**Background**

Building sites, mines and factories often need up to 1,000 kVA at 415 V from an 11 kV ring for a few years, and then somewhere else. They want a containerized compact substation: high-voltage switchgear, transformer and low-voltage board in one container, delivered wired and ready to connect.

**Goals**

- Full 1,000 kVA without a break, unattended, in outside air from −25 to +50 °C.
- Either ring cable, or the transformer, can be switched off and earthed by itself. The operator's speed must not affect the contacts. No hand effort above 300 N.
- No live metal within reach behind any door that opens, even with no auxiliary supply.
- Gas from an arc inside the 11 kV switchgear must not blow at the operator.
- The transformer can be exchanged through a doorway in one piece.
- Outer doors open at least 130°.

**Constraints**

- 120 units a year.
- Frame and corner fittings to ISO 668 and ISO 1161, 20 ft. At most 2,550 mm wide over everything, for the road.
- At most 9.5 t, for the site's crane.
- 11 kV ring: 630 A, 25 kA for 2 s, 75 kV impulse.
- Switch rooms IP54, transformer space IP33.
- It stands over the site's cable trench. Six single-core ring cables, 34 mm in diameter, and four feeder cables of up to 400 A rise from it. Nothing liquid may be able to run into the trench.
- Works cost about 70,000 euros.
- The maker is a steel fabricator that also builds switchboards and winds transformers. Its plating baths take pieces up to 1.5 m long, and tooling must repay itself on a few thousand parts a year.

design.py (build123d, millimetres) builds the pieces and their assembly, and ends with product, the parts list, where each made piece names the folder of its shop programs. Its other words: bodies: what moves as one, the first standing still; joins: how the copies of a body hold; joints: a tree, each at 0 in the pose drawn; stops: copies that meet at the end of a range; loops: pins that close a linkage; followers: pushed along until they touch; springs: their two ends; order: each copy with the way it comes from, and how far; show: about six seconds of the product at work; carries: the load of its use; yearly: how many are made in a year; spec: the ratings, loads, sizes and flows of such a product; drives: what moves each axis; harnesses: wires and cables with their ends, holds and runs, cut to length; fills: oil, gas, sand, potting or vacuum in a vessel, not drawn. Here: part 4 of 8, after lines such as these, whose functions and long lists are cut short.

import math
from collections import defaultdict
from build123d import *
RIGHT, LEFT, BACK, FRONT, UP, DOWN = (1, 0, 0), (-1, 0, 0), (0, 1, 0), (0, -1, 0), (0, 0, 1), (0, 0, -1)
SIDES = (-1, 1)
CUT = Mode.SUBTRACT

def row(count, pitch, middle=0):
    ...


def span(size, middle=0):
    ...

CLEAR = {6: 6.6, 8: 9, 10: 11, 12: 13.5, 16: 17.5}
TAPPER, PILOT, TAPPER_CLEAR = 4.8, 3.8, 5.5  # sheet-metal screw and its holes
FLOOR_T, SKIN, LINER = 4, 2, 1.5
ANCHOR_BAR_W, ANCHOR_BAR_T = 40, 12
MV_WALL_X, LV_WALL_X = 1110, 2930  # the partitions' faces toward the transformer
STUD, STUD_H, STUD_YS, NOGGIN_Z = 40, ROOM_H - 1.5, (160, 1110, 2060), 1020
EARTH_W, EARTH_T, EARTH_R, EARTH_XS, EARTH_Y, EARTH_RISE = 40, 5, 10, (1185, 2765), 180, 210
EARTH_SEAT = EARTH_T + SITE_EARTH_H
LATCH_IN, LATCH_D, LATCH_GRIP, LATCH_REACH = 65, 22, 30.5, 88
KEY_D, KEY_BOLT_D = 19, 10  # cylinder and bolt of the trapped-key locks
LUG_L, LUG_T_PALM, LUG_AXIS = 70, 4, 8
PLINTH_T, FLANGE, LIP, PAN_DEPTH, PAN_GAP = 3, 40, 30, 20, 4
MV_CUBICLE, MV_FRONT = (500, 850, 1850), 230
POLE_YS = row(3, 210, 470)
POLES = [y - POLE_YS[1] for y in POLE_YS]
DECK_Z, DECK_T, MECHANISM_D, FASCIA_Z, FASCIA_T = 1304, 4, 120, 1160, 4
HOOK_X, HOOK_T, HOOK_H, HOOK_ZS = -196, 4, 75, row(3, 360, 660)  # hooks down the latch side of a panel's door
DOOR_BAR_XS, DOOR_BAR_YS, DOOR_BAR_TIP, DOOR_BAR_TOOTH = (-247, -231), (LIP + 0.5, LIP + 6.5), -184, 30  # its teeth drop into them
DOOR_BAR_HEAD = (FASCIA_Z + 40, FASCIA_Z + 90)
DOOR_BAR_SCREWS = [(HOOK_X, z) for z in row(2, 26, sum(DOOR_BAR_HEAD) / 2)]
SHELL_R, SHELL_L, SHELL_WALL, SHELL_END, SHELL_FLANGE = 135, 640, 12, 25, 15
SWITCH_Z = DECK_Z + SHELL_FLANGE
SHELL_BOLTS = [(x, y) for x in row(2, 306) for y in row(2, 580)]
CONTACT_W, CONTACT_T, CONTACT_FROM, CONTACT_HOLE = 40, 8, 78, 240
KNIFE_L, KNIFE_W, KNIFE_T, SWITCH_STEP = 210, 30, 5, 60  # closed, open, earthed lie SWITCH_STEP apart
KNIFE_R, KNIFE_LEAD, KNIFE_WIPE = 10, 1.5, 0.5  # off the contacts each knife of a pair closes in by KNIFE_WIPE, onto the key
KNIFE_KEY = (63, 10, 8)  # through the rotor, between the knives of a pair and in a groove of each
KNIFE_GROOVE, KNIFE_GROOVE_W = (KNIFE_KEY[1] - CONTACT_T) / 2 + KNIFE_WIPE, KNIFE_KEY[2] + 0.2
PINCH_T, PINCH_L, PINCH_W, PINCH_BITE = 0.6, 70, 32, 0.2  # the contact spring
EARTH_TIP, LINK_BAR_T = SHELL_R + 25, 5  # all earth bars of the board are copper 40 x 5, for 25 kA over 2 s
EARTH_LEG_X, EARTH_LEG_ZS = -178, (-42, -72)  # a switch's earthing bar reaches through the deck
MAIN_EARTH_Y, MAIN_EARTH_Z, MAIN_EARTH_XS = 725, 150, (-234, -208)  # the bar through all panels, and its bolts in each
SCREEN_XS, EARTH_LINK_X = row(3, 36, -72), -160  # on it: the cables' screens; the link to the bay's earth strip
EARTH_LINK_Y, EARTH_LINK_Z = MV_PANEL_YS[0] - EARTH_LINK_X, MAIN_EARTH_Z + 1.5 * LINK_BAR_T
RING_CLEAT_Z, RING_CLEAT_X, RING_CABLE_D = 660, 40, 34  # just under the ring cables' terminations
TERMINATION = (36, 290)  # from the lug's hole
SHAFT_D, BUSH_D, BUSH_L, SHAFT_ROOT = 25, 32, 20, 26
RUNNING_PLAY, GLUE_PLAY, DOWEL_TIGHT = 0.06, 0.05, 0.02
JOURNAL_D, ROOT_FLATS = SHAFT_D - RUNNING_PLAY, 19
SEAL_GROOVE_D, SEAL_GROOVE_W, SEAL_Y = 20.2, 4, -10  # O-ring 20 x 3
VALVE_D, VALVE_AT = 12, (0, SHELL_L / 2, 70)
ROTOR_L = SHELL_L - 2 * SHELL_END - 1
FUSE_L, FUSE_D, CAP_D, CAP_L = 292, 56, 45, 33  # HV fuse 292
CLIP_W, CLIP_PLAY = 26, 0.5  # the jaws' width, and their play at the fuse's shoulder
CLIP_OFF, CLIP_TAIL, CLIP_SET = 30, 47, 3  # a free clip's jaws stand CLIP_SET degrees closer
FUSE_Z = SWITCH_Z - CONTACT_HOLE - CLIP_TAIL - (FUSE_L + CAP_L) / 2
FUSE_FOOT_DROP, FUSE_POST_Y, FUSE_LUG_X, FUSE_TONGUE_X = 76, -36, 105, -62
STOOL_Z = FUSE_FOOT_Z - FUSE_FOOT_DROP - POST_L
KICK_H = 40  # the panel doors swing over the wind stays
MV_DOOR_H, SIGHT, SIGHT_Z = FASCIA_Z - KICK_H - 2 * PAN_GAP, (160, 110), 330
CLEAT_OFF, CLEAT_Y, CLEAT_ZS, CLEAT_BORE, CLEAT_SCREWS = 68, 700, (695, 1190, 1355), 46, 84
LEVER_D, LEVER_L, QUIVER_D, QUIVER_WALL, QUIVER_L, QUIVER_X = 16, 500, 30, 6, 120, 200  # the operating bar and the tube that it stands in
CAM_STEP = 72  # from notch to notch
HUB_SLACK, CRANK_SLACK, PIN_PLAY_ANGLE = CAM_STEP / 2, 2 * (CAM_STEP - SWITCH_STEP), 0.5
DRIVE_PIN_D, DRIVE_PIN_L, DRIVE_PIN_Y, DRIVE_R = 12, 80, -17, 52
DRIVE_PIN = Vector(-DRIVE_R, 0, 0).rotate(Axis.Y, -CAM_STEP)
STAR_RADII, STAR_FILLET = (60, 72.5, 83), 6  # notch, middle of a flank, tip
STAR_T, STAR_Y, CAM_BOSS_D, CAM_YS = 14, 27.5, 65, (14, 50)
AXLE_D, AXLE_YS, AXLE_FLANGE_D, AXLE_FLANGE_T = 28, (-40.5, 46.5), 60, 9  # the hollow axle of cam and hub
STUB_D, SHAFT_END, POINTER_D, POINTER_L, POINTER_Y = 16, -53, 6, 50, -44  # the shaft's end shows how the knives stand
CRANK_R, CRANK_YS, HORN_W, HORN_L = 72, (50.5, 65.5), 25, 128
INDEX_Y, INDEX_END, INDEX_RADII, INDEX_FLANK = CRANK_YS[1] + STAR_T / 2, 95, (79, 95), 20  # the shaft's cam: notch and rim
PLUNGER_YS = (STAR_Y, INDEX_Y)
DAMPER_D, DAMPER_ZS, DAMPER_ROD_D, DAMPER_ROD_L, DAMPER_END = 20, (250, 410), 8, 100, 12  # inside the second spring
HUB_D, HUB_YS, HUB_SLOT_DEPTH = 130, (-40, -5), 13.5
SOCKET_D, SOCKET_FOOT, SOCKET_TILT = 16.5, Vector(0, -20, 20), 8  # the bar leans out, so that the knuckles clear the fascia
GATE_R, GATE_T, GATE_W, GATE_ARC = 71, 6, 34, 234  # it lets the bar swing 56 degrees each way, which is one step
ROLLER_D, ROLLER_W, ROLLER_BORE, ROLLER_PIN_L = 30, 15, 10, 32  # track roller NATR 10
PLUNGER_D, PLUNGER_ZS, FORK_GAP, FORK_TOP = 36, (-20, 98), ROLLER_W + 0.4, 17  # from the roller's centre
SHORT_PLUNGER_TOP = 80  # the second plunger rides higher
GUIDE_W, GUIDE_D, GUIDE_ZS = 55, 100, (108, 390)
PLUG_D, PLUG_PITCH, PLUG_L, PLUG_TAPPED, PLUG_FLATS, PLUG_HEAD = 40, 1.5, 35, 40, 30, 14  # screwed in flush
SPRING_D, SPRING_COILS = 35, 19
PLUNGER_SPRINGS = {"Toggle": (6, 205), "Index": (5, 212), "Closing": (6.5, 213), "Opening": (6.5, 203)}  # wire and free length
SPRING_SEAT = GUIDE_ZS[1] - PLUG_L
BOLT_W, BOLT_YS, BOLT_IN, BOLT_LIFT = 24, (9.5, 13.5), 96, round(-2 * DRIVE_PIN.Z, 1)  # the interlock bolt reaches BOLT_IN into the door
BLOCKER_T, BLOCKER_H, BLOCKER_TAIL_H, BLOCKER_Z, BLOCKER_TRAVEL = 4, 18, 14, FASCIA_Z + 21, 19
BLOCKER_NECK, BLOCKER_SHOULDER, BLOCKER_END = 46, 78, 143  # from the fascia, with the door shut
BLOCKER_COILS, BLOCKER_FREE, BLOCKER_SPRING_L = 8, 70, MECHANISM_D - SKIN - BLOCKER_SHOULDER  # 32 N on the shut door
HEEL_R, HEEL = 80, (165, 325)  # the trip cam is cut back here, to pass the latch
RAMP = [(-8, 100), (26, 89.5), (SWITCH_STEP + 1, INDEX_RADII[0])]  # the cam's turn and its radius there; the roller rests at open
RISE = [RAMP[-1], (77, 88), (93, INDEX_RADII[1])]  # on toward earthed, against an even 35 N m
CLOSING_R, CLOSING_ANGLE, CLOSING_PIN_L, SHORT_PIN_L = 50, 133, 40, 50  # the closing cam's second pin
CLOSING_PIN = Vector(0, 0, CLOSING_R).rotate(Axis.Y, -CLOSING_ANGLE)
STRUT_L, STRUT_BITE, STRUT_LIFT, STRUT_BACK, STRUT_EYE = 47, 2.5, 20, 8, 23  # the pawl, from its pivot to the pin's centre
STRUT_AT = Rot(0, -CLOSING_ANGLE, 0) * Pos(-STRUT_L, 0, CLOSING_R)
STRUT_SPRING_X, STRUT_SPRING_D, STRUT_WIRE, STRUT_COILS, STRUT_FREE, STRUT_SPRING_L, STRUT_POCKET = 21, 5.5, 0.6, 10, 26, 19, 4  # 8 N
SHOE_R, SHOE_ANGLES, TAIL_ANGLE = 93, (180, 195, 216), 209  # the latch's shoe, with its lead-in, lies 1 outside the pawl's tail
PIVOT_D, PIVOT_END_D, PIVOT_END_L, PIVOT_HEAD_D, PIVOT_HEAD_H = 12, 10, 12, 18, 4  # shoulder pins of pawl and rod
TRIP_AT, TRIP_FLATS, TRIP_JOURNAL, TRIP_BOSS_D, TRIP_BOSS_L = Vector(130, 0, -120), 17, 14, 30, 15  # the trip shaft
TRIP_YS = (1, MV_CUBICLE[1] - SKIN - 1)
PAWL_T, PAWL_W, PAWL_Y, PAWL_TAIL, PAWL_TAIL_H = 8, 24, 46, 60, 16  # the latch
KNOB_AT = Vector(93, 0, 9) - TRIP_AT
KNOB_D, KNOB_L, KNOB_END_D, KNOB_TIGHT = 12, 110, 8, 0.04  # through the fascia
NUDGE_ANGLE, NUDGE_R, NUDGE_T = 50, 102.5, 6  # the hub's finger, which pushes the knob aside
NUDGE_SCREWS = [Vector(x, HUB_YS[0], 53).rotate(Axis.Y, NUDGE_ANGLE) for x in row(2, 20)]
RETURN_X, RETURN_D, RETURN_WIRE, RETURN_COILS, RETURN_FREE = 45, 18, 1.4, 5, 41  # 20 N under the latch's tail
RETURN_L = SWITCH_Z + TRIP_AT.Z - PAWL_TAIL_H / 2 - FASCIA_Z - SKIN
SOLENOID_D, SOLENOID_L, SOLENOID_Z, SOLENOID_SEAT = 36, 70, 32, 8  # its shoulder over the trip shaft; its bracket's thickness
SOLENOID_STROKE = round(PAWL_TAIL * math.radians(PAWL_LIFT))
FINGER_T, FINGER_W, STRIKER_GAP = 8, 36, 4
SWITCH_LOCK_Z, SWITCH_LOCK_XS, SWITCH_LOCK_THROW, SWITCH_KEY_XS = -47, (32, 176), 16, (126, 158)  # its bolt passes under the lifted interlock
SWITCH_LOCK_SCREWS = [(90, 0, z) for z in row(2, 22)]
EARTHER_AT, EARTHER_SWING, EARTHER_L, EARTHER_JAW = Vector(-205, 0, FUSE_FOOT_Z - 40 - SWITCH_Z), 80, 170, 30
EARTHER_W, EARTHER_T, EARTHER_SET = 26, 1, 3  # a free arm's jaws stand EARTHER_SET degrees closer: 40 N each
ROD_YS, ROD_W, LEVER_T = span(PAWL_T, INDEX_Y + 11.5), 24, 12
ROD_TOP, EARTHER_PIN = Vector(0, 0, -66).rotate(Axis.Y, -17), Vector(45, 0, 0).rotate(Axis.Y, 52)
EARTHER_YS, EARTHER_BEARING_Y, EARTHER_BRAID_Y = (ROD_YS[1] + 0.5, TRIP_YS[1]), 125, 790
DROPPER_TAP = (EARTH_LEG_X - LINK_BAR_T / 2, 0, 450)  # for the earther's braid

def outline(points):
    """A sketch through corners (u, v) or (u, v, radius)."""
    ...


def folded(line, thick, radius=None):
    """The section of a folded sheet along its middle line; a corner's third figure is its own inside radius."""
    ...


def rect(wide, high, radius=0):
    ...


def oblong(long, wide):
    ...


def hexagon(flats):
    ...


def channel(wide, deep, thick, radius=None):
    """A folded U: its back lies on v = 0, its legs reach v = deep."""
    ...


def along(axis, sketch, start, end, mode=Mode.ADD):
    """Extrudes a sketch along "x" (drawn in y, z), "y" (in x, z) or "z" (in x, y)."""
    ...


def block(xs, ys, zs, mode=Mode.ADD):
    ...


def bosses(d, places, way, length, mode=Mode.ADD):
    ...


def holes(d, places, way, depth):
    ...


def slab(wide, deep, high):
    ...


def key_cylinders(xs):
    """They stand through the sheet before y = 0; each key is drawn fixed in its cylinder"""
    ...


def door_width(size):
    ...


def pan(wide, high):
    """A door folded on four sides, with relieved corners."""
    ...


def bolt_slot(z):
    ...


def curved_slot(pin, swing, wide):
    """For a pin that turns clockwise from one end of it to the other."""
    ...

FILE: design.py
def make_interlock_bolt():
    """Forked over the axle. The cam's pin lifts it out of the door only as the switch reaches earthed; then its window faces the blocker."""
    u, tip, left = BOLT_W / 2, FASCIA_Z - PAN_GAP - BOLT_IN - SWITCH_Z, -DRIVE_R - 24
    (low, high), arm = (z - SWITCH_Z for z in DOOR_BAR_HEAD), 2 * HOOK_X - DOOR_BAR_TIP  # the arm carries the door bar
    shoulder = SWITCH_LOCK_Z + KEY_BOLT_D / 2 + 1 - BOLT_LIFT
    with BuildPart() as p:
        along("y", outline([(left, 6, 4), (left, high, 4), (arm, high, 4), (arm, low, 4), (-45, low, 4), (-u, -150, 4), (-u, tip, 2), (u, tip, 2),
                            (u, shoulder, 2), (30, shoulder, 2), (30, 6, 4)]), *BOLT_YS)
        holes(CLEAR[8], [(x, 0, z - SWITCH_Z) for x, z in DOOR_BAR_SCREWS], BACK, LIP)
        along("y", Rot(0, 0, 90) * oblong(2 * (BOLT_LIFT + 2) + AXLE_D, AXLE_D + 0.5), *BOLT_YS, CUT)
        along("y", Pos(-DRIVE_R / 2, DRIVE_PIN.Z) * oblong(DRIVE_R + DRIVE_PIN_D + 2, DRIVE_PIN_D + 0.4), *BOLT_YS, CUT)
        block(span(BLOCKER_T + 2), BOLT_YS, span(BLOCKER_H + 2, BLOCKER_Z - BOLT_LIFT - SWITCH_Z), CUT)
    return p.part


def door_bar_taps():
    return [(x, DOOR_BAR_YS[0], z) for x, z in DOOR_BAR_SCREWS]


def make_door_bar():
    """Rises with the interlock bolt. Its teeth lie behind the side's lip, and leave the door's hooks only at earthed."""
    with BuildPart() as p:
        block(DOOR_BAR_XS, DOOR_BAR_YS, (HOOK_ZS[0] - 120, DOOR_BAR_HEAD[1]))
        for zs in [(z, z + DOOR_BAR_TOOTH) for z in HOOK_ZS] + [DOOR_BAR_HEAD]:
            block((DOOR_BAR_XS[0], DOOR_BAR_TIP), DOOR_BAR_YS, zs)
        holes(8, door_bar_taps(), BACK, LIP)
    return p.part


def make_door_bar_spacer():
    with BuildPart() as p:
        block(span(BOLT_W, HOOK_X), (BOLT_YS[1], DOOR_BAR_YS[0]), DOOR_BAR_HEAD)
        holes(CLEAR[8], door_bar_taps(), FRONT, LIP)
    return p.part


def make_door_bar_guide():
    return slab(20, 6, HOOK_ZS[-1] - HOOK_ZS[0] + 100)


def make_door_hooks():
    """A rib down the inside of the door, with a hook for each tooth of the bar."""
    front, back, tip = DOOR_BAR_YS[0] - 2.5, DOOR_BAR_YS[1] + 1.5, 58
    low, high = span(MV_DOOR_H - 16, (FASCIA_Z + KICK_H) / 2)
    hook = [(front, -32, 2), (tip, -32, 8), (tip, HOOK_H, 4), (back + 4, HOOK_H), (back, HOOK_H - 15), (back, -2, 2), (front, -2, 2)]
    edge = [(y, z + v, *radius) for z in HOOK_ZS for y, v, *radius in hook]
    with BuildPart() as p:
        along("x", outline([(SKIN, low), (front, low, 4), *edge, (front, high, 4), (SKIN, high)]), *span(HOOK_T, HOOK_X))
    return p.part

def make_blocker():
    """The shut door holds it back by its foot. Once the door opens, its nose runs through bolt and fascia, and locks the switch at earthed."""
    nose, body, z, tail = BLOCKER_TRAVEL - FASCIA_T, BOLT_YS[1] + BLOCKER_TRAVEL, BLOCKER_H / 2, BLOCKER_TAIL_H / 2
    sole, instep, toe = (FASCIA_Z - BLOCKER_Z + v for v in (SKIN, -2.5, -16))
    with BuildPart() as p:
        along("x", outline([(nose, z, 1.5), (nose, -z, 1.5), (body, -z), (body, instep), (PAN_DEPTH, instep), (PAN_DEPTH, toe, 3), (BLOCKER_NECK, toe, 3),
                            (BLOCKER_NECK, sole), (BLOCKER_SHOULDER, sole), (BLOCKER_SHOULDER, -tail), (BLOCKER_END, -tail, 3), (BLOCKER_END, tail, 3),
                            (BLOCKER_SHOULDER, tail), (BLOCKER_SHOULDER, z)]), *span(BLOCKER_T))
    return p.part


def make_blocker_spring():
    return coil_spring(RETURN_D, RETURN_WIRE, BLOCKER_SPRING_L)


def make_mv_panel_door():
    with BuildPart() as p:
        pan(door_width(MV_CUBICLE), MV_DOOR_H)
        holes(LATCH_D + 0.3, [(LATCH_IN - door_width(MV_CUBICLE) / 2, 0, 0)], BACK, SKIN)
        along("y", Pos(0, SIGHT_Z) * rect(*SIGHT, 15), 0, SKIN, CUT)
        bolt_slot(MV_DOOR_H / 2)
    return p.part


def make_sight_pane():
    return slab(SIGHT[0] + 40, 6, SIGHT[1] + 40)


def switch_shell():
    """Half of the gas-tight housing, above its parting plane; the shaft runs along y."""
    bushing = [(0, 100), (56, 100), (46, 165), (62, 168), (62, 174), (43, 180), (40, 196), (54, 199), (54, 205), (36, 210), (0, 210)]
    room, walls = SHELL_L - 2 * SHELL_END, row(2, POLES[2])  # ribs part the three poles
    bosses(2 * SHELL_R, [(0, -SHELL_L / 2, 0)], BACK, SHELL_L)
    bosses(2 * SHELL_R + 16, [(0, y - SHELL_WALL / 2, 0) for y in walls], BACK, SHELL_WALL)
    block(span(2 * SHELL_R + 2), span(SHELL_L), (0, CONTACT_HOLE), Mode.INTERSECT)
    along("z", rect(2 * SHELL_R + 70, SHELL_L + 40, 20), 0, SHELL_FLANGE)
    for y in POLES:
        revolve(Pos(0, y) * (Plane.XZ * outline(bushing)), Axis((0, y, 0), UP))
        block(span(CONTACT_W), span(CONTACT_T, y), (0, CONTACT_HOLE), CUT)
    faces = [-room / 2, *[y for wall in walls for y in span(SHELL_WALL, wall)], room / 2]
    for start, end in zip(faces[::2], faces[1::2]):
        holes(2 * (SHELL_R - SHELL_WALL), [(0, start, 0)], BACK, end - start)
    holes(SHELL_R, [(0, -room / 2, 0)], BACK, room)
    holes(BUSH_D, [(0, -room / 2 - BUSH_L, 0)], BACK, room + 2 * BUSH_L)
    holes(SHAFT_D + 1, [(0, 0, 0)], FRONT, SHELL_L)
    holes(CLEAR[8], [(x, y, 0) for x, y in SHELL_BOLTS], UP, SHELL_FLANGE)


def make_upper_switch_shell():
    with BuildPart() as p:
        switch_shell()
        for y in POLES:
            along("y", Rot(0, 0, SWITCH_STEP) * Pos(0, SHELL_R) * rect(CONTACT_W, 60), *span(CONTACT_T, y), CUT)
        holes(VALVE_D + 0.1, [VALVE_AT], FRONT, SHELL_END)
    return p.part


def make_lower_switch_shell():
    with BuildPart() as p:
        switch_shell()
    return p.part


def contact():
    u, top = CONTACT_W / 2, CONTACT_HOLE + CONTACT_W / 2
    along("y", outline([(-u, CONTACT_FROM, 4), (u, CONTACT_FROM, 4), (u, top, 15), (-u, top, 15)]), *span(CONTACT_T))
    holes(CLEAR[12], [(0, -CONTACT_T, CONTACT_HOLE)], BACK, 2 * CONTACT_T)


def make_busbar_contact():
    with BuildPart() as p:
        contact()
    return p.part


def make_earth_contact():
    u = CONTACT_W / 2
    with BuildPart() as p:
        along("y", outline([(-u, CONTACT_FROM, 4), (u, CONTACT_FROM, 4), (u, EARTH_TIP), (-u, EARTH_TIP)]), *span(CONTACT_T))
    return p.part


def make_earthing_bar():
    """Lies on the ends of the three earth contacts; its leg passes through the deck."""
    upper, lower = (Vector(u, EARTH_TIP + LINK_BAR_T / 2).rotate(Axis.Z, SWITCH_STEP) for u in span(CONTACT_W)[::-1])
    x, y = EARTH_LEG_X, MAIN_EARTH_Y - POLE_YS[1]
    knee = upper + (lower - upper) * ((x - upper.X) / (lower.X - upper.X))
    with BuildPart() as p:
        along("y", folded([(upper.X, upper.Y), (lower.X, lower.Y)], LINK_BAR_T), POLES[0] - 10, y)
        along("y", folded([(upper.X, upper.Y), (x, knee.Y), (x, EARTH_LEG_ZS[1] - 16)], LINK_BAR_T), *span(CONTACT_W, y))
        holes(CLEAR[10], [(x - LINK_BAR_T, y, z) for z in EARTH_LEG_ZS], RIGHT, 2 * LINK_BAR_T)
    return p.part


def earth_dropper_line():
    x, z = EARTH_LEG_X - LINK_BAR_T, MAIN_EARTH_Z + 1.5 * LINK_BAR_T
    return [(x, SWITCH_Z + EARTH_LEG_ZS[0] + 16), (x, z), (MAIN_EARTH_XS[0] - 13, z)]


def earth_dropper_holes():
    """Those at its head and those in its foot, each with their way."""
    return [([(EARTH_LEG_X - LINK_BAR_T / 2, 0, SWITCH_Z + z) for z in EARTH_LEG_ZS], LEFT),
            ([(x, 0, MAIN_EARTH_Z + LINK_BAR_T) for x in MAIN_EARTH_XS], UP)]


def make_earth_dropper():
    """From a switch's earthing bar down to the main earth bar."""
    with BuildPart() as p:
        along("y", folded(earth_dropper_line(), LINK_BAR_T), *span(CONTACT_W))
        for places, way in earth_dropper_holes():
            holes(CLEAR[10], places, way, LINK_BAR_T)
        holes(8, [DROPPER_TAP], LEFT, LINK_BAR_T)
    return p.part


def screen_taps():
    return [(MV_CUBICLE[0] + x, 0, LINK_BAR_T) for x in SCREEN_XS]


def main_earth_holes():
    """For the droppers and the ring cables' screens, and for the link, each with their bolts' size."""
    xs = row(3, MV_CUBICLE[0])
    return [(10, [(x + u, 0, 0) for x in xs for u in MAIN_EARTH_XS] + [(x + u, 0, 0) for x in xs[:2] for u in SCREEN_XS]),
            (12, [(xs[-1] + EARTH_LINK_X, 0, 0)])]


def make_main_earth_bar():
    """Drawn from the middle of the board; the ring cables' screens are bolted to it on site."""
    with BuildPart() as p:
        block((-1.5 * MV_CUBICLE[0] - 10, MV_CUBICLE[0] + SCREEN_XS[-1] + 16), span(CONTACT_W), (0, LINK_BAR_T))
        for size, places in main_earth_holes():
            holes(CLEAR[size], places, UP, LINK_BAR_T)
        holes(8, screen_taps(), DOWN, LINK_BAR_T)
    return p.part


def earth_lug_taps():
    return [(x, 0, 0) for x in MAIN_EARTH_XS]


def make_earth_lug():
    """Welded to a panel's side and left bare on top: it carries the main earth bar, and bonds the panel."""
    with BuildPart() as p:
        block((SKIN - MV_CUBICLE[0] / 2, MAIN_EARTH_XS[1] + 16), span(ANCHOR_BAR_W), (-ANCHOR_BAR_T, 0))
        holes(10, earth_lug_taps(), DOWN, ANCHOR_BAR_T)
    return p.part


def earth_link_holes():
    return [(MV_FRONT + MAIN_EARTH_Y, 0, EARTH_LINK_Z - LINK_BAR_T / 2), (EARTH_XS[0], 0, EARTH_SEAT)]


def earth_link_line():
    x, z = MV_WALL_X + STUD + 6, EARTH_SEAT + LINK_BAR_T / 2
    return [(MV_FRONT + MAIN_EARTH_Y - 20, EARTH_LINK_Z), (x, EARTH_LINK_Z), (x, z), (EARTH_XS[0] + 20, z)]


def make_mv_earth_link():
    """From the main earth bar through the partition, and over the noggin to the bay's earth strip."""
    with BuildPart() as p:
        along("y", folded(earth_link_line(), LINK_BAR_T), *span(CONTACT_W))
        holes(CLEAR[12], earth_link_holes(), UP, LINK_BAR_T)
    return p.part


def make_gas_valve():
    with BuildPart() as p:
        bosses(VALVE_D, [(0, 0, -20)], UP, 42)
        along("z", hexagon(19), 0, 8)
    return p.part


def make_shaft_seal():
    with BuildPart() as p:
        Torus(11.5, 1.5)
    return p.part


def make_cable_contact():
    """Its horn meets the knife in the earthed position."""
    reach = math.radians(SWITCH_STEP + 10)
    with BuildPart() as p:
        bosses(KNIFE_L + 14, [(0, -CONTACT_T / 2, 0)], BACK, CONTACT_T)
        holes(2 * CONTACT_FROM + 4, [(0, -CONTACT_T / 2, 0)], BACK, CONTACT_T)
        along("y", outline([(0, 0), (0, KNIFE_L), (-KNIFE_L * math.sin(reach), KNIFE_L * math.cos(reach))]), *span(CONTACT_T), Mode.INTERSECT)
        contact()
    return p.part


def make_switch_knife():
    """One of a pair that floats in the rotor; its face y = 0 bears on the contacts, and its groove lies over the key."""
    u, lead = KNIFE_W / 2, KNIFE_LEAD
    with BuildPart() as p:
        along("y", rect(KNIFE_W, KNIFE_L, KNIFE_R), 0, KNIFE_T)
        along("z", outline([(lead - u, 0), (u - lead, 0), (u, lead), (u, KNIFE_T), (-u, KNIFE_T), (-u, lead)]), *span(KNIFE_L), Mode.INTERSECT)
        block(span(KNIFE_W), (0, KNIFE_GROOVE), span(KNIFE_GROOVE_W), CUT)
    return p.part


def make_contact_spring():
    """Pinches a pair of knives along their middle; the key passes through its back."""
    radius, lean, flare = 5 * PINCH_T, math.radians(22), 6
    waist = CONTACT_T / 2 + KNIFE_T - PINCH_BITE + PINCH_T / 2 - (radius + PINCH_T / 2) * (1 / math.cos(lean) - 1)
    back = (KNIFE_W + PINCH_T) / 2 + 0.1
    half = [(-flare, waist + flare * math.tan(lean)), (0, waist), (back, waist + back * math.tan(lean))]
    with BuildPart() as p:
        along("z", folded(half + [(x, -y) for x, y in half[::-1]], PINCH_T, radius), *span(PINCH_L))
        along("x", rect(KNIFE_KEY[1] + 0.3, KNIFE_KEY[2] + 0.3, 0.4), 0, KNIFE_W, CUT)
    return p.part


def make_knife_key():
    with BuildPart() as p:
        Box(*KNIFE_KEY)
    return p.part


def make_switch_rotor():
    with BuildPart() as p:
        bosses(50, [(0, -ROTOR_L / 2, 0)], BACK, ROTOR_L)
        bosses(76, [(0, y - 32, 0) for y in POLES], BACK, 64)
        bosses(110, [(0, y - 4, 0) for y in row(2, POLES[2])], BACK, 8)
        for y in POLES:
            block((-KNIFE_W / 2 - 0.1, KNIFE_W / 2 + PINCH_T + 0.1), span(PINCH_W, y), span(KNIFE_L), CUT)
            block((-KNIFE_KEY[0] / 2, KNIFE_L), span(KNIFE_KEY[1] + GLUE_PLAY, y), span(KNIFE_KEY[2] + GLUE_PLAY), CUT)
        along("y", hexagon(ROOT_FLATS), -ROTOR_L / 2, SHAFT_ROOT - ROTOR_L / 2, CUT)
        holes(ROOT_FLATS, [(0, ROTOR_L / 2, 0)], FRONT, SHAFT_ROOT)
    return p.part


def make_switch_shaft():
    """From the rotor's end toward -y; its hexagon is cast in, its square takes cam and crank, and its stub runs in the axle."""
    front = POLE_YS[1] - ROTOR_L / 2
    with BuildPart() as p:
        bosses(STUB_D - 0.1, [(0, 0, 0)], FRONT, front - SHAFT_END)
        chamfer(p.edges().sort_by(Axis.Y)[0], 1.5)
        bosses(JOURNAL_D, [(0, 0, 0)], FRONT, front - AXLE_YS[1] - 0.5)
        block(span(SHAFT_D), span(SEAL_GROOVE_W, SEAL_Y), span(SHAFT_D), CUT)
        bosses(SEAL_GROOVE_D, [(0, 0, 0)], FRONT, BUSH_L)
        along("y", hexagon(ROOT_FLATS), 0, SHAFT_ROOT)
        along("y", rect(SHAFT_D, SHAFT_D) - rect(ROOT_FLATS, ROOT_FLATS), -front, INDEX_END - front, CUT)
        holes(POINTER_D - DOWEL_TIGHT, [(0, POINTER_Y - front, -STUB_D)], UP, 2 * STUB_D)
    return p.part


def make_switch_trunnion():
    with BuildPart() as p:
        bosses(JOURNAL_D, [(0, 0, 0)], FRONT, BUSH_L - 1)
        bosses(ROOT_FLATS, [(0, 0, 0)], BACK, SHAFT_ROOT)
    return p.part


def make_switch_bush():
    with BuildPart() as p:
        bosses(BUSH_D - GLUE_PLAY, [(0, 0, 0)], UP, BUSH_L)
        Hole(SHAFT_D / 2)
        chamfer(p.faces().sort_by(Axis.Z)[0].inner_wires()[0].edges(), 1)  # leads the seal in
    return p.part


def make_cam_axle():
    """Silver soldered into the fascia."""
    with BuildPart() as p:
        bosses(AXLE_D - RUNNING_PLAY, [(0, AXLE_YS[0], 0)], BACK, AXLE_YS[1] - AXLE_YS[0])
        chamfer(p.edges().filter_by(GeomType.CIRCLE), 2)
        bosses(AXLE_FLANGE_D, [(0, 0, 0)], BACK, AXLE_FLANGE_T)
        holes(STUB_D, [(0, AXLE_YS[0], 0)], BACK, MECHANISM_D)
    return p.part


def hub_slot():
    return curved_slot(DRIVE_PIN.rotate(Axis.Y, -HUB_SLACK / 2), HUB_SLACK, DRIVE_PIN_D + 1)


def hub_sockets():
    """Foot and way out of the socket for earthing, and of that for closing and opening."""
    return [(SOCKET_FOOT.rotate(Axis.Y, angle), Vector(UP).rotate(Axis.X, SOCKET_TILT).rotate(Axis.Y, angle)) for angle in row(2, CAM_STEP, -CAM_STEP)]


def make_switch_hub():
    with BuildPart() as p:
        bosses(HUB_D, [(0, HUB_YS[0], 0)], BACK, HUB_YS[1] - HUB_YS[0])
        chamfer(p.edges().sort_by(Axis.Y)[0], 2)
        holes(AXLE_D, [(0, 0, 0)], FRONT, -HUB_YS[0])
        along("y", hub_slot(), HUB_YS[1] - HUB_SLOT_DEPTH, 0, CUT)
        for foot, way in hub_sockets():
            holes(SOCKET_D, [foot], way, HUB_D / 2)
    return p.part


def make_trip_hub():
    with BuildPart() as p:
        add(make_switch_hub())
        holes(6, NUDGE_SCREWS, BACK, 10)
    return p.part


def make_hub_finger():
    """Trips the switch in the first degrees toward open, long before the knives part."""
    with BuildPart() as p:
        nose = outline([(-20, 44, 3), (20, 44, 3), (20, NUDGE_R - 17, 3), (0, NUDGE_R, 4), (-20, NUDGE_R - 17, 3)])
        along("y", Rot(0, 0, -NUDGE_ANGLE) * nose, HUB_YS[0] - NUDGE_T, HUB_YS[0])
        holes(CLEAR[6], NUDGE_SCREWS, FRONT, NUDGE_T)
    return p.part


def make_bar_gate():
    """Its ends stop the bar at open: to go on, the bar must be moved to the other socket."""
    with BuildPart() as p:
        section = Plane.YZ * Pos(-FASCIA_T - GATE_W / 2, GATE_R) * rect(GATE_W, GATE_T)
        revolve(section.rotate(Axis.Y, 180 - GATE_ARC / 2), Axis.Y, GATE_ARC)
    return p.part


def crank(slot, *lobes):
    """Its horns meet the plunger's guide at closed and at earthed."""
    with BuildSketch() as plate:
        Circle(CRANK_R)
        for side, angle in zip(SIDES, (2 * SWITCH_STEP, 0)):
            add(Rot(0, 0, angle) * Pos(side * (GUIDE_W + HORN_W) / 2, HORN_L / 2) * rect(HORN_W, HORN_L))
        for centre, radius in lobes:
            with Locations(centre):
                Circle(radius)
        fillet(plate.vertices().filter_by(lambda corner: abs(corner.Y) > 1), 6)
    with BuildPart() as p:
        along("y", plate.sketch, *CRANK_YS)
        along("y", slot, *CRANK_YS, CUT)
        along("y", rect(ROOT_FLATS + 0.2, ROOT_FLATS + 0.2, 1), *CRANK_YS, CUT)
    return p.part


def make_switch_crank():
    return crank(curved_slot(DRIVE_PIN, CRANK_SLACK, DRIVE_PIN_D + 1))


def make_trip_crank():
    """Its slot runs on past the pawl, so that it can open while the cam stays at closed."""
    plate = crank(curved_slot(CLOSING_PIN.rotate(Axis.Y, -CAM_STEP), CAM_STEP + CRANK_SLACK, DRIVE_PIN_D + 1), (polar(180, 38), 52))
    with BuildPart() as p:
        add(plate)
        holes(PIVOT_END_D, [STRUT_AT.position], BACK, MECHANISM_D)
    return p.part


def drive_pawl(stock=0):
    """From its pivot: the hardened nose that the closing pin pushes, a heel for its stop, and the tail that the latch's shoe lifts."""
    nose = STRUT_L - DRIVE_PIN_D / 2 + stock
    tail = polar(TAIL_ANGLE - CLOSING_ANGLE, SHOE_R - 7) + Vector(STRUT_L, -CLOSING_R)
    arms = [outline([(0, -8), (nose, -STRUT_BITE), (nose, STRUT_BACK), (0, STRUT_BACK)]), Pos(0, 10) * rect(10, 22, 2),
            Pos(tail / 2) * Rot(0, 0, math.degrees(math.atan2(tail.Y, tail.X))) * oblong(tail.length + 12, 12)]
    with BuildSketch() as plate:
        Circle(STRUT_EYE / 2)
        add(arms)
        fillet(plate.vertices().filter_by(lambda corner: Vector(corner).length < STRUT_EYE / 2 + 0.1), 1.5)
    with BuildPart() as p:
        along("y", plate.sketch, *span(PAWL_T))
        holes(PIVOT_D, [(0, -PAWL_T / 2, 0)], BACK, PAWL_T)
        holes(STRUT_SPRING_D + 0.5, [(STRUT_SPRING_X, 0, STRUT_BACK)], DOWN, STRUT_POCKET)
    return p.part


def make_drive_pawl():
    return drive_pawl()


def pawl_stop_pocket():
    return (STRUT_SPRING_X, 0, STRUT_BACK + STRUT_SPRING_L - 2 * STRUT_POCKET)


def make_pawl_stop():
    """Welded on the crank: it seats the pawl's spring and stops its heel."""
    z = pawl_stop_pocket()[2]
    with BuildPart() as p:
        along("y", outline([(5, 15, 1), (13, 15, 1), (13, z), (30, z, 1), (30, z + 12, 3), (5, z + 12, 3)]), *span(10, -0.5))
        holes(STRUT_SPRING_D + 0.5, [pawl_stop_pocket()], UP, STRUT_POCKET)
    return p.part


def make_pawl_spring():
    return coil_spring(STRUT_SPRING_D, STRUT_WIRE, STRUT_SPRING_L)


def pivot_steps():
    """Diameter and start of the pressed end, the journal and the head."""
    return [(PIVOT_END_D + KNOB_TIGHT, -PIVOT_END_L), (PIVOT_D - 0.1, 0), (PIVOT_HEAD_D, PAWL_T + 0.8)]


def make_shoulder_pin():
    top = pivot_steps()[-1][1] + PIVOT_HEAD_H
    with BuildPart() as p:
        for d, start in pivot_steps():
            bosses(d, [(0, 0, start)], UP, top - start)
        chamfer(p.edges().sort_by(Axis.Z)[0], 0.8)
    return p.part


def polar(turned, radius):
    """The point of a cam that comes under the roller when the cam has turned so far."""
    return Vector(0, radius).rotate(Axis.Z, turned)


def flanks(first, last):
    """The star from one notch to another, as arcs of three points."""
    points = [(i * CAM_STEP / 4, STAR_RADII[(0, 1, 2, 1)[i % 4]]) for i in range(4 * first, 4 * last + 1)]
    return [points[i:i + 3] for i in range(0, len(points) - 1, 2)]


def roller_z(spring):
    """The centre of the roller under a spring: on the index cam's rim, on the ramp, or in the star's notch."""
    if spring == "Index":
        return INDEX_RADII[1] + ROLLER_D / 2
    arc = Edge.make_three_point_arc(*[polar(*point) for point in (RAMP if spring == "Opening" else flanks(0, 1)[0])])
    return arc.arc_center.Y + math.sqrt((arc.radius + ROLLER_D / 2) ** 2 - arc.arc_center.X ** 2)


def plunger_top(spring):
    return PLUNGER_ZS[1] if spring in ("Toggle", "Closing") else SHORT_PLUNGER_TOP


def spring_length(spring):
    return SPRING_SEAT - roller_z(spring) - plunger_top(spring)


def star_outline():
    with BuildSketch() as sketch:
        with BuildLine():
            for arc in flanks(0, 360 // CAM_STEP):
                ThreePointArc(*[polar(*point) for point in arc])
        make_face()
        fillet(sketch.vertices(), STAR_FILLET)
    return sketch.sketch


def index_outline():
    """A plain rim, with one notch for open."""
    first, foot, last = (polar(SWITCH_STEP + side * INDEX_FLANK, INDEX_RADII[abs(side)]) for side in (-1, 0, 1))
    with BuildSketch() as sketch:
        with BuildLine():
            Polyline(first, foot, last)
            ThreePointArc(last, polar(SWITCH_STEP + 180, INDEX_RADII[1]), first)
        make_face()
        fillet(sketch.vertices(), STAR_FILLET)
    return sketch.sketch


def trip_outline():
    """Down the long ramp to the notch for open, up to the rim for earthed, and round the heel."""
    rim_end = polar(2 * SWITCH_STEP + 15, INDEX_RADII[1])
    heel = [polar(turned, HEEL_R) for turned in (HEEL[0], sum(HEEL) / 2, HEEL[1])]
    with BuildSketch() as sketch:
        with BuildLine():
            for arc in (RAMP, RISE):
                ThreePointArc(*[polar(*point) for point in arc])
            RadiusArc(rim_end, polar(*RISE[-1]), INDEX_RADII[1])
            Line(rim_end, heel[0])
            ThreePointArc(*heel)
            Line(heel[-1], polar(*RAMP[0]))
        make_face()
        fillet(sketch.vertices(), STAR_FILLET)
    return sketch.sketch


def switch_cam(profile):
    with BuildPart() as p:
        along("y", profile, *span(STAR_T, STAR_Y))
        bosses(CAM_BOSS_D, [(0, CAM_YS[0], 0)], BACK, CAM_YS[1] - CAM_YS[0])
        fillet(p.edges().filter_by(lambda edge: edge.is_closed).sort_by(Axis.Y)[1:3], 2)
        holes(AXLE_D, [(0, 0, 0)], BACK, MECHANISM_D)
        holes(DRIVE_PIN_D - DOWEL_TIGHT, [DRIVE_PIN], BACK, MECHANISM_D)
    return p.part


def make_star_cam():
    """Past each tip the roller snaps the switch on into the next notch, and holds it there."""
    return switch_cam(star_outline())


def make_closing_cam():
    with BuildPart() as p:
        add(make_star_cam())
        holes(DRIVE_PIN_D - DOWEL_TIGHT, [CLOSING_PIN], BACK, MECHANISM_D)
    return p.part


def shaft_cam(profile, pins=()):
    """On the shaft's square, behind the crank."""
    with BuildPart() as p:
        along("y", profile, *span(STAR_T, INDEX_Y))
        bosses(CAM_BOSS_D, [(0, INDEX_Y, 0)], BACK, INDEX_END - INDEX_Y)
        fillet(p.edges().filter_by(lambda edge: edge.is_closed).sort_by(Axis.Y)[0], 2)
        along("y", rect(ROOT_FLATS + 0.1, ROOT_FLATS + 0.1, 1), 0, INDEX_END, CUT)
        for pin in pins:
            holes(DRIVE_PIN_D - DOWEL_TIGHT, [pin], BACK, MECHANISM_D)
    return p.part


def make_index_cam():
    return shaft_cam(index_outline())


def make_trip_cam():
    return shaft_cam(trip_outline(), [ROD_TOP])


def make_track_roller():
    with BuildPart() as p:
        Cylinder(ROLLER_D / 2, ROLLER_W - 1)
        Cylinder(11.5, ROLLER_W)
        Hole(ROLLER_BORE / 2 + 0.02)
    return p.part


def plunger(top):
    """Its fork carries the roller and straddles the cam."""
    with BuildPart() as p:
        bosses(PLUNGER_D - RUNNING_PLAY, [(0, 0, PLUNGER_ZS[0])], UP, top - PLUNGER_ZS[0])
        chamfer(p.edges().sort_by(Axis.Z)[0], 1.5)
        block(span(PLUNGER_D), span(FORK_GAP), (PLUNGER_ZS[0], FORK_TOP), CUT)
        holes(ROLLER_BORE - DOWEL_TIGHT, [(0, -PLUNGER_D / 2, 0)], BACK, PLUNGER_D)
    return p.part


def make_plunger():
    return plunger(PLUNGER_ZS[1])


def make_damped_plunger():
    with BuildPart() as p:
        add(plunger(SHORT_PLUNGER_TOP))
        holes(DAMPER_ROD_D, [(0, 0, SHORT_PLUNGER_TOP)], DOWN, DAMPER_END + 4)
    return p.part


def make_damper_case():
    """It resists only the fast rise of the plunger."""
    with BuildPart() as p:
        bosses(DAMPER_D, [(0, 0, DAMPER_ZS[0])], UP, DAMPER_ZS[1] - DAMPER_ZS[0])
        holes(DAMPER_ROD_D + 0.1, [(0, 0, DAMPER_ZS[0])], UP, DAMPER_ROD_L)
    return p.part


def make_plunger_guide():
    with BuildPart() as p:
        block(span(GUIDE_W), (0, GUIDE_D), GUIDE_ZS)
        for d, deep in ((PLUNGER_D, GUIDE_ZS[1]), (PLUG_D - PLUG_PITCH, PLUG_TAPPED + 2 * PLUG_PITCH), (PLUG_D, PLUG_TAPPED)):
            holes(d, [(0, y, GUIDE_ZS[1]) for y in PLUNGER_YS], DOWN, deep)
    return p.part


def make_spring_plug():
    """Its thread is long enough to wind the spring down from free."""
    with BuildPart() as p:
        bosses(PLUG_D, [(0, 0, 0)], UP, PLUG_L)
        chamfer(p.edges().sort_by(Axis.Z)[0], 1.2)
        along("z", hexagon(PLUG_FLATS), PLUG_L, PLUG_L + PLUG_HEAD)
    return p.part


def make_damper_plug():
    with BuildPart() as p:
        add(make_spring_plug())
        Hole(DAMPER_D / 2)
    return p.part


def coil_spring(d, wire, long):
    with BuildPart() as p:
        bosses(d, [(0, 0, 0)], UP, long)
        Hole(d / 2 - wire)
    return p.part


def plunger_spring(kind):
    return coil_spring(SPRING_D, PLUNGER_SPRINGS[kind][0], spring_length(kind))


def make_toggle_spring():
    return plunger_spring("Toggle")


def make_index_spring():
    return plunger_spring("Index")


def make_closing_spring():
    return plunger_spring("Closing")


def make_opening_spring():
    return plunger_spring("Opening")


def make_trip_shaft():
    front, rear = TRIP_YS
    with BuildPart() as p:
        bosses(TRIP_JOURNAL - 0.1, [(0, front, 0)], BACK, rear - front)
        chamfer(p.edges().filter_by(GeomType.CIRCLE), 1.5)
        along("y", Rot(0, 0, 30) * hexagon(TRIP_FLATS), *span(rear - front - 2 * TRIP_BOSS_L + 1, (front + rear) / 2))
    return p.part


def make_trip_bearing():
    """Silver soldered to its sheet."""
    with BuildPart() as p:
        bosses(TRIP_BOSS_D, [(0, 0, 0)], UP, TRIP_BOSS_L)
        Hole(TRIP_JOURNAL / 2)
    return p.part


def make_trip_latch():
    """One arm carries the knob, the other the shoe. The trip coil presses on its tail, and a peg under the tail keeps the spring."""
    z, tail = PAWL_TAIL_H / 2, PAWL_TAIL + 10
    left, right = span(10, RETURN_X)
    prop = Rot(0, 0, math.degrees(math.atan2(KNOB_AT.Z, KNOB_AT.X))) * Pos(KNOB_AT.length / 2, 0) * oblong(KNOB_AT.length + PAWL_W, PAWL_W)
    foot = outline([(0, z), (0, -z), (left, -z), (left, -z - 16, 3), (right, -z - 16, 3), (right, -z), (tail, -z, 3), (tail, z, 3)])
    lead, start, end = SHOE_ANGLES
    corners = [polar(lead, SHOE_R + 20), polar(lead + 2, SHOE_R + 28), Vector(TRIP_AT.X, TRIP_AT.Z - 16), Vector(TRIP_AT.X, TRIP_AT.Z + 16),
               polar(end, SHOE_R), polar(start, SHOE_R)]
    with BuildSketch() as shoe:
        add(outline([(corner.X, corner.Y) for corner in corners]))
        Circle(SHOE_R, mode=CUT)
    with BuildPart() as p:
        bosses(44, [(0, -PAWL_T / 2, 0)], BACK, PAWL_T)
        for arm in (prop, foot, Pos(-TRIP_AT.X, -TRIP_AT.Z) * shoe.sketch):
            along("y", arm, *span(PAWL_T))
        along("y", Rot(0, 0, 30) * hexagon(TRIP_FLATS + 0.2), *span(PAWL_T), CUT)
        holes(KNOB_END_D, [KNOB_AT - Vector(0, PAWL_T / 2)], BACK, PAWL_T)
    return p.part


def knob_steps():
    """Diameter and start of the end in the latch, and of the knob."""
    return [(KNOB_END_D + KNOB_TIGHT, 0), (KNOB_D, PAWL_T)]


def make_trip_knob():
    """Opens the switch by hand, and stops the latch at the ends of the fascia's slot."""
    with BuildPart() as p:
        for d, start in knob_steps():
            bosses(d, [(0, 0, start)], UP, KNOB_L - start)
        rims = p.edges().filter_by(GeomType.CIRCLE).sort_by(Axis.Z)
        chamfer([rims[0], rims[-1]], 0.8)
    return p.part


def make_latch_spring():
    return coil_spring(RETURN_D, RETURN_WIRE, RETURN_L)


def make_striker_finger():
    """Reaches from the trip shaft over a fuse's upper cap, where the striker comes out."""
    u, tip, sole = FINGER_W / 2, -TRIP_AT.X - 12, FUSE_Z + FUSE_L / 2 + CAP_L + STRIKER_GAP - SWITCH_Z - TRIP_AT.Z
    with BuildPart() as p:
        along("y", outline([(-u, u, 12), (-u, sole + 32, 20), (tip, sole + 10, 4), (tip, sole, 4), (u, sole, 30), (u, u, 12)]), *span(FINGER_T))
        along("y", Rot(0, 0, 30) * offset(hexagon(TRIP_FLATS - 2.7), 1.6, mode=Mode.PRIVATE), *span(FINGER_T), CUT)
    return p.part


def make_trip_coil_bracket():
    with BuildPart() as p:
        block(span(SOLENOID_D), (-PAWL_Y, SOLENOID_D / 2), (-SOLENOID_SEAT, 0))
        holes(16, [(0, 0, 0)], DOWN, SOLENOID_SEAT)
    return p.part


def make_trip_coil():
    with BuildPart() as p:
        bosses(SOLENOID_D, [(0, 0, 0)], UP, SOLENOID_L)
        bosses(16, [(0, 0, 0)], DOWN, SOLENOID_SEAT + 2)
        Hole(3.05)
    return p.part


def make_trip_coil_rod():
    """Its head meets the coil's case at the end of the stroke."""
    tip, head = PAWL_TAIL_H / 2 - SOLENOID_Z, SOLENOID_L + SOLENOID_STROKE
    with BuildPart() as p:
        bosses(6, [(0, 0, tip)], UP, head - tip)
        fillet(p.edges().sort_by(Axis.Z)[0], 2)
        bosses(16, [(0, 0, head)], UP, 5)
    return p.part


def make_switch_lock_case():
    """Its bolt is thrown with the main breaker's key, and only then does the guards' key come out."""
    with BuildPart() as p:
        block(SWITCH_LOCK_XS, (0, 19), span(36))
        key_cylinders(SWITCH_KEY_XS)
        holes(5, SWITCH_LOCK_SCREWS, BACK, 10)
        holes(KEY_BOLT_D + 0.2, [(SWITCH_LOCK_XS[0], sum(BOLT_YS) / 2, 0)], RIGHT, 50)
    return p.part


def earther_taps():
    """For the three arms and the braid, in the flat that lies on top at earthed."""
    return [(0, y, TRIP_FLATS / 2) for y in (*POLE_YS, EARTHER_BRAID_Y)]


def make_earther_shaft():
    front, rear = EARTHER_YS
    with BuildPart() as p:
        bosses(TRIP_JOURNAL - 0.1, [(0, front, 0)], BACK, rear - front)
        chamfer(p.edges().filter_by(GeomType.CIRCLE), 1)
        along("y", hexagon(TRIP_FLATS), EARTHER_BEARING_Y + 0.5, rear - TRIP_BOSS_L + 0.5)
        holes(8, earther_taps(), DOWN, TRIP_FLATS)
        holes(5, [(0, front + LEVER_T / 2, TRIP_FLATS / 2)], DOWN, TRIP_FLATS)
    return p.part

def make_earther_arm():
    """A sprung channel, whose legs rise at its end into two jaws for the fuse foot's tongue."""
    lean, rise = math.radians(20), 24
    waist = (CONTACT_T + EARTHER_T) / 2 - (3 + EARTHER_T / 2) * (1 / math.cos(lean) - 1)
    half = [(waist + 10 * math.tan(lean), rise + 10), (waist, rise), (waist + (rise - EARTHER_T / 2) * math.tan(lean), EARTHER_T / 2)]
    with BuildPart() as p:
        along("x", folded(half + [(-y, z) for y, z in half[::-1]], EARTHER_T, 3), -12, EARTHER_L)
        eaves = 9 + EARTHER_W * math.tan(lean)
        along("x", outline([(0, 9), (EARTHER_W, eaves), (EARTHER_W, 2 * rise), (-EARTHER_W, 2 * rise), (-EARTHER_W, eaves)]),
              -12, EARTHER_L - EARTHER_JAW, CUT)
        holes(CLEAR[8], [(0, 0, 0)], UP, EARTHER_T)
    return p.part


def make_earther_bracket():
    with BuildPart() as p:
        wall = SKIN - MV_CUBICLE[0] / 2 - EARTHER_AT.X
        along("y", outline([(wall, -25), (16, -16, 10), (16, 16, 10), (wall, 25)]), -PAWL_T, 0)
        holes(TRIP_JOURNAL, [(0, 0, 0)], FRONT, PAWL_T)
    return p.part


def earther_lever_pin():
    """In the earther's own frame, whose x axis runs along the arms."""
    return EARTHER_PIN.rotate(Axis.Y, -EARTHER_SWING)


def make_earther_lever():
    pin = earther_lever_pin()
    with BuildPart() as p:
        along("y", rect(32, 32, 6), 0, LEVER_T)
        along("y", Rot(0, 0, math.degrees(math.atan2(pin.Z, pin.X))) * Pos(pin.length / 2, 0) * oblong(pin.length + ROD_W, ROD_W), 0, LEVER_T)
        holes(TRIP_JOURNAL, [(0, 0, 0)], BACK, LEVER_T)
        holes(PIVOT_END_D, [pin], BACK, LEVER_T)
        holes(5 - DOWEL_TIGHT, [(0, LEVER_T / 2, 16)], DOWN, 32)
    return p.part


def make_earther_rod():
    """From the trip cam down to the earther's lever, cranked round the blocker."""
    ends = [ROD_TOP, EARTHER_AT + EARTHER_PIN]
    with BuildPart() as p:
        along("y", folded([(ends[0].X, ends[0].Z), (-50, -125), (ends[1].X, ends[1].Z)], ROD_W), *ROD_YS)
        bosses(ROD_W + 6, [end + Vector(0, ROD_YS[0]) for end in ends], BACK, PAWL_T)
        holes(PIVOT_D + 0.2, ends, BACK, MECHANISM_D)
    return p.part


def make_operating_bar():
    with BuildPart() as p:
        bosses(LEVER_D, [(0, 0, 0)], UP, LEVER_L)
        chamfer(p.edges().filter_by(GeomType.CIRCLE), 1.5)
    return p.part


def make_bar_holder():
    with BuildPart() as p:
        bosses(QUIVER_D, [(0, 0, 0)], UP, QUIVER_L)
        Hole(QUIVER_D / 2 - QUIVER_WALL)
    return p.part


def make_dowel(d, length):
    with BuildPart() as p:
        bosses(d, [(0, 0, 0)], UP, length)
    return p.part


def make_mv_busbar():
    with BuildPart() as p:
        along("y", oblong(2 * MV_CUBICLE[0] + CONTACT_W, CONTACT_W), 0, CONTACT_T)
        holes(CLEAR[12], [(x, 0, 0) for x in row(3, MV_CUBICLE[0])], BACK, CONTACT_T)
    return p.part


def make_fuse():
    with BuildPart() as p:
        Cylinder(FUSE_D / 2, FUSE_L)
        Cylinder(CAP_D / 2, FUSE_L + 2 * CAP_L)
    return p.part


def make_fuse_clip():
    """HV clips 292: two round jaws on the cap, with a flared mouth, and a tail for the bolt."""
    lean, reach = math.radians(23), 13.2
    waist = (CAP_D + LINER) / 2 / math.cos(lean)
    neck, rise = waist - reach * math.sin(lean), reach * math.cos(lean)
    half = [(neck + 6, -CLIP_OFF - rise - 13), (neck, -CLIP_OFF - rise), (waist, -CLIP_OFF, CAP_D / 2), (neck, rise - CLIP_OFF), (neck, -LINER / 2)]
    with BuildPart() as p:
        along("z", folded(half + [(-x, *rest) for x, *rest in half[::-1]], LINER, 3), CLIP_PLAY - CAP_L / 2, CLIP_PLAY - CAP_L / 2 + CLIP_W)
        block(span(CLIP_W), (-LINER, 0), (0, CLIP_TAIL + 14))
        holes(CLEAR[12], [(0, 0, CLIP_TAIL)], FRONT, LINER)
    return p.part


def make_fuse_foot():
    """Carries the lower clip and the cable lug on a post insulator; its tongue takes the earther's jaws."""
    z = CONTACT_T / 2 - FUSE_FOOT_DROP
    with BuildPart() as p:
        along("x", folded([(0, 20), (0, z), (FUSE_POST_Y - 20, z)], CONTACT_T, 1.5 * CONTACT_T), *span(CONTACT_W))
        along("y", Pos((FUSE_TONGUE_X + FUSE_LUG_X + 20) / 2, 0) * rect(FUSE_LUG_X + 20 - FUSE_TONGUE_X, CONTACT_W, 8), *span(CONTACT_T))
        holes(CLEAR[12], [(x, -CONTACT_T, 0) for x in (0, FUSE_LUG_X)], BACK, 2 * CONTACT_T)
        holes(CLEAR[10], [(0, FUSE_POST_Y, -FUSE_FOOT_DROP)], UP, CONTACT_T)
    return p.part


def make_fuse_stool():
    high = STOOL_Z - PLINTH_T
    with BuildPart() as p:
        along("y", Pos(-50, -high / 2) * Rot(0, 0, -90) * channel(high, 90, PLINTH_T), *span(520))
        holes(CLEAR[10], [(0, y, 0) for y in POLES], DOWN, PLINTH_T)
    return p.part


def make_cable_termination():
    """Shrunk over the lug's barrel and the cable, whose screen is cut back 200 under a stress tube; drawn from the lug's hole."""
    start, end = TERMINATION
    sheds = [point for x in row(3, 40, 130) for point in ((x - 6, 13), (x + 2, 26), (x + 4, 26), (x + 4, 13))]
    profile = [(start, 7.55), (start, 10), (LUG_L, 13), *sheds, (210, 13), (225, 17), (end, 17), (end, 0), (LUG_L, 0), (LUG_L, 7.55)]
    with BuildPart() as p:
        revolve(outline(profile), Axis.X)
    return p.part


def make_cleat_rail():
    """Welded to a ring panel's right side by its legs."""
    with BuildPart() as p:
        along("z", Pos(RING_CLEAT_X, 0) * Rot(0, 0, -90) * channel(520, MV_CUBICLE[0] / 2 - SKIN - RING_CLEAT_X, DECK_T), *span(100))
        holes(CLEAR[10], [(RING_CLEAT_X, y, 0) for y in POLES], RIGHT, DECK_T)
    return p.part


def make_ring_cable_cleat():
    """Two halves and their clamping screws, drawn shut."""
    with BuildPart() as p:
        along("z", Pos(6, 0) * rect(2 * RING_CLEAT_X - 12, 84, 8), *span(50))
        bosses(13, [(12 - RING_CLEAT_X, y, 0) for y in row(2, 54)], LEFT, 8)
        Hole(RING_CABLE_D / 2)
        holes(10, [(RING_CLEAT_X, 0, 0)], LEFT, 18)
    return p.part


def make_cable_cleat():
    with BuildPart() as p:
        block((-CLEAT_OFF, 2 - CLEAT_OFF), span(CLEAT_SCREWS + 20), span(20))
        block((-CLEAT_OFF, CLEAT_BORE / 2 + 16), span(16), span(20))
        Cylinder(CLEAT_BORE / 2 + 4, 20)
        Hole(CLEAT_BORE / 2)
        holes(TAPPER_CLEAR, [(-CLEAT_OFF, y, 0) for y in row(2, CLEAT_SCREWS)], RIGHT, 2)
    return p.part


# ---------------------------------------------------------------- assembly plan
# Each copy is named once, at its step of the order, with its place, its body and its joins.
PLACES, BODIES = defaultdict(list), defaultdict(list, frame=[])
JOINS, JOINTS, STOPS, DRIVES, FOLLOWERS, SPRINGS, LOOPS = [], [], [], [], [], [], []
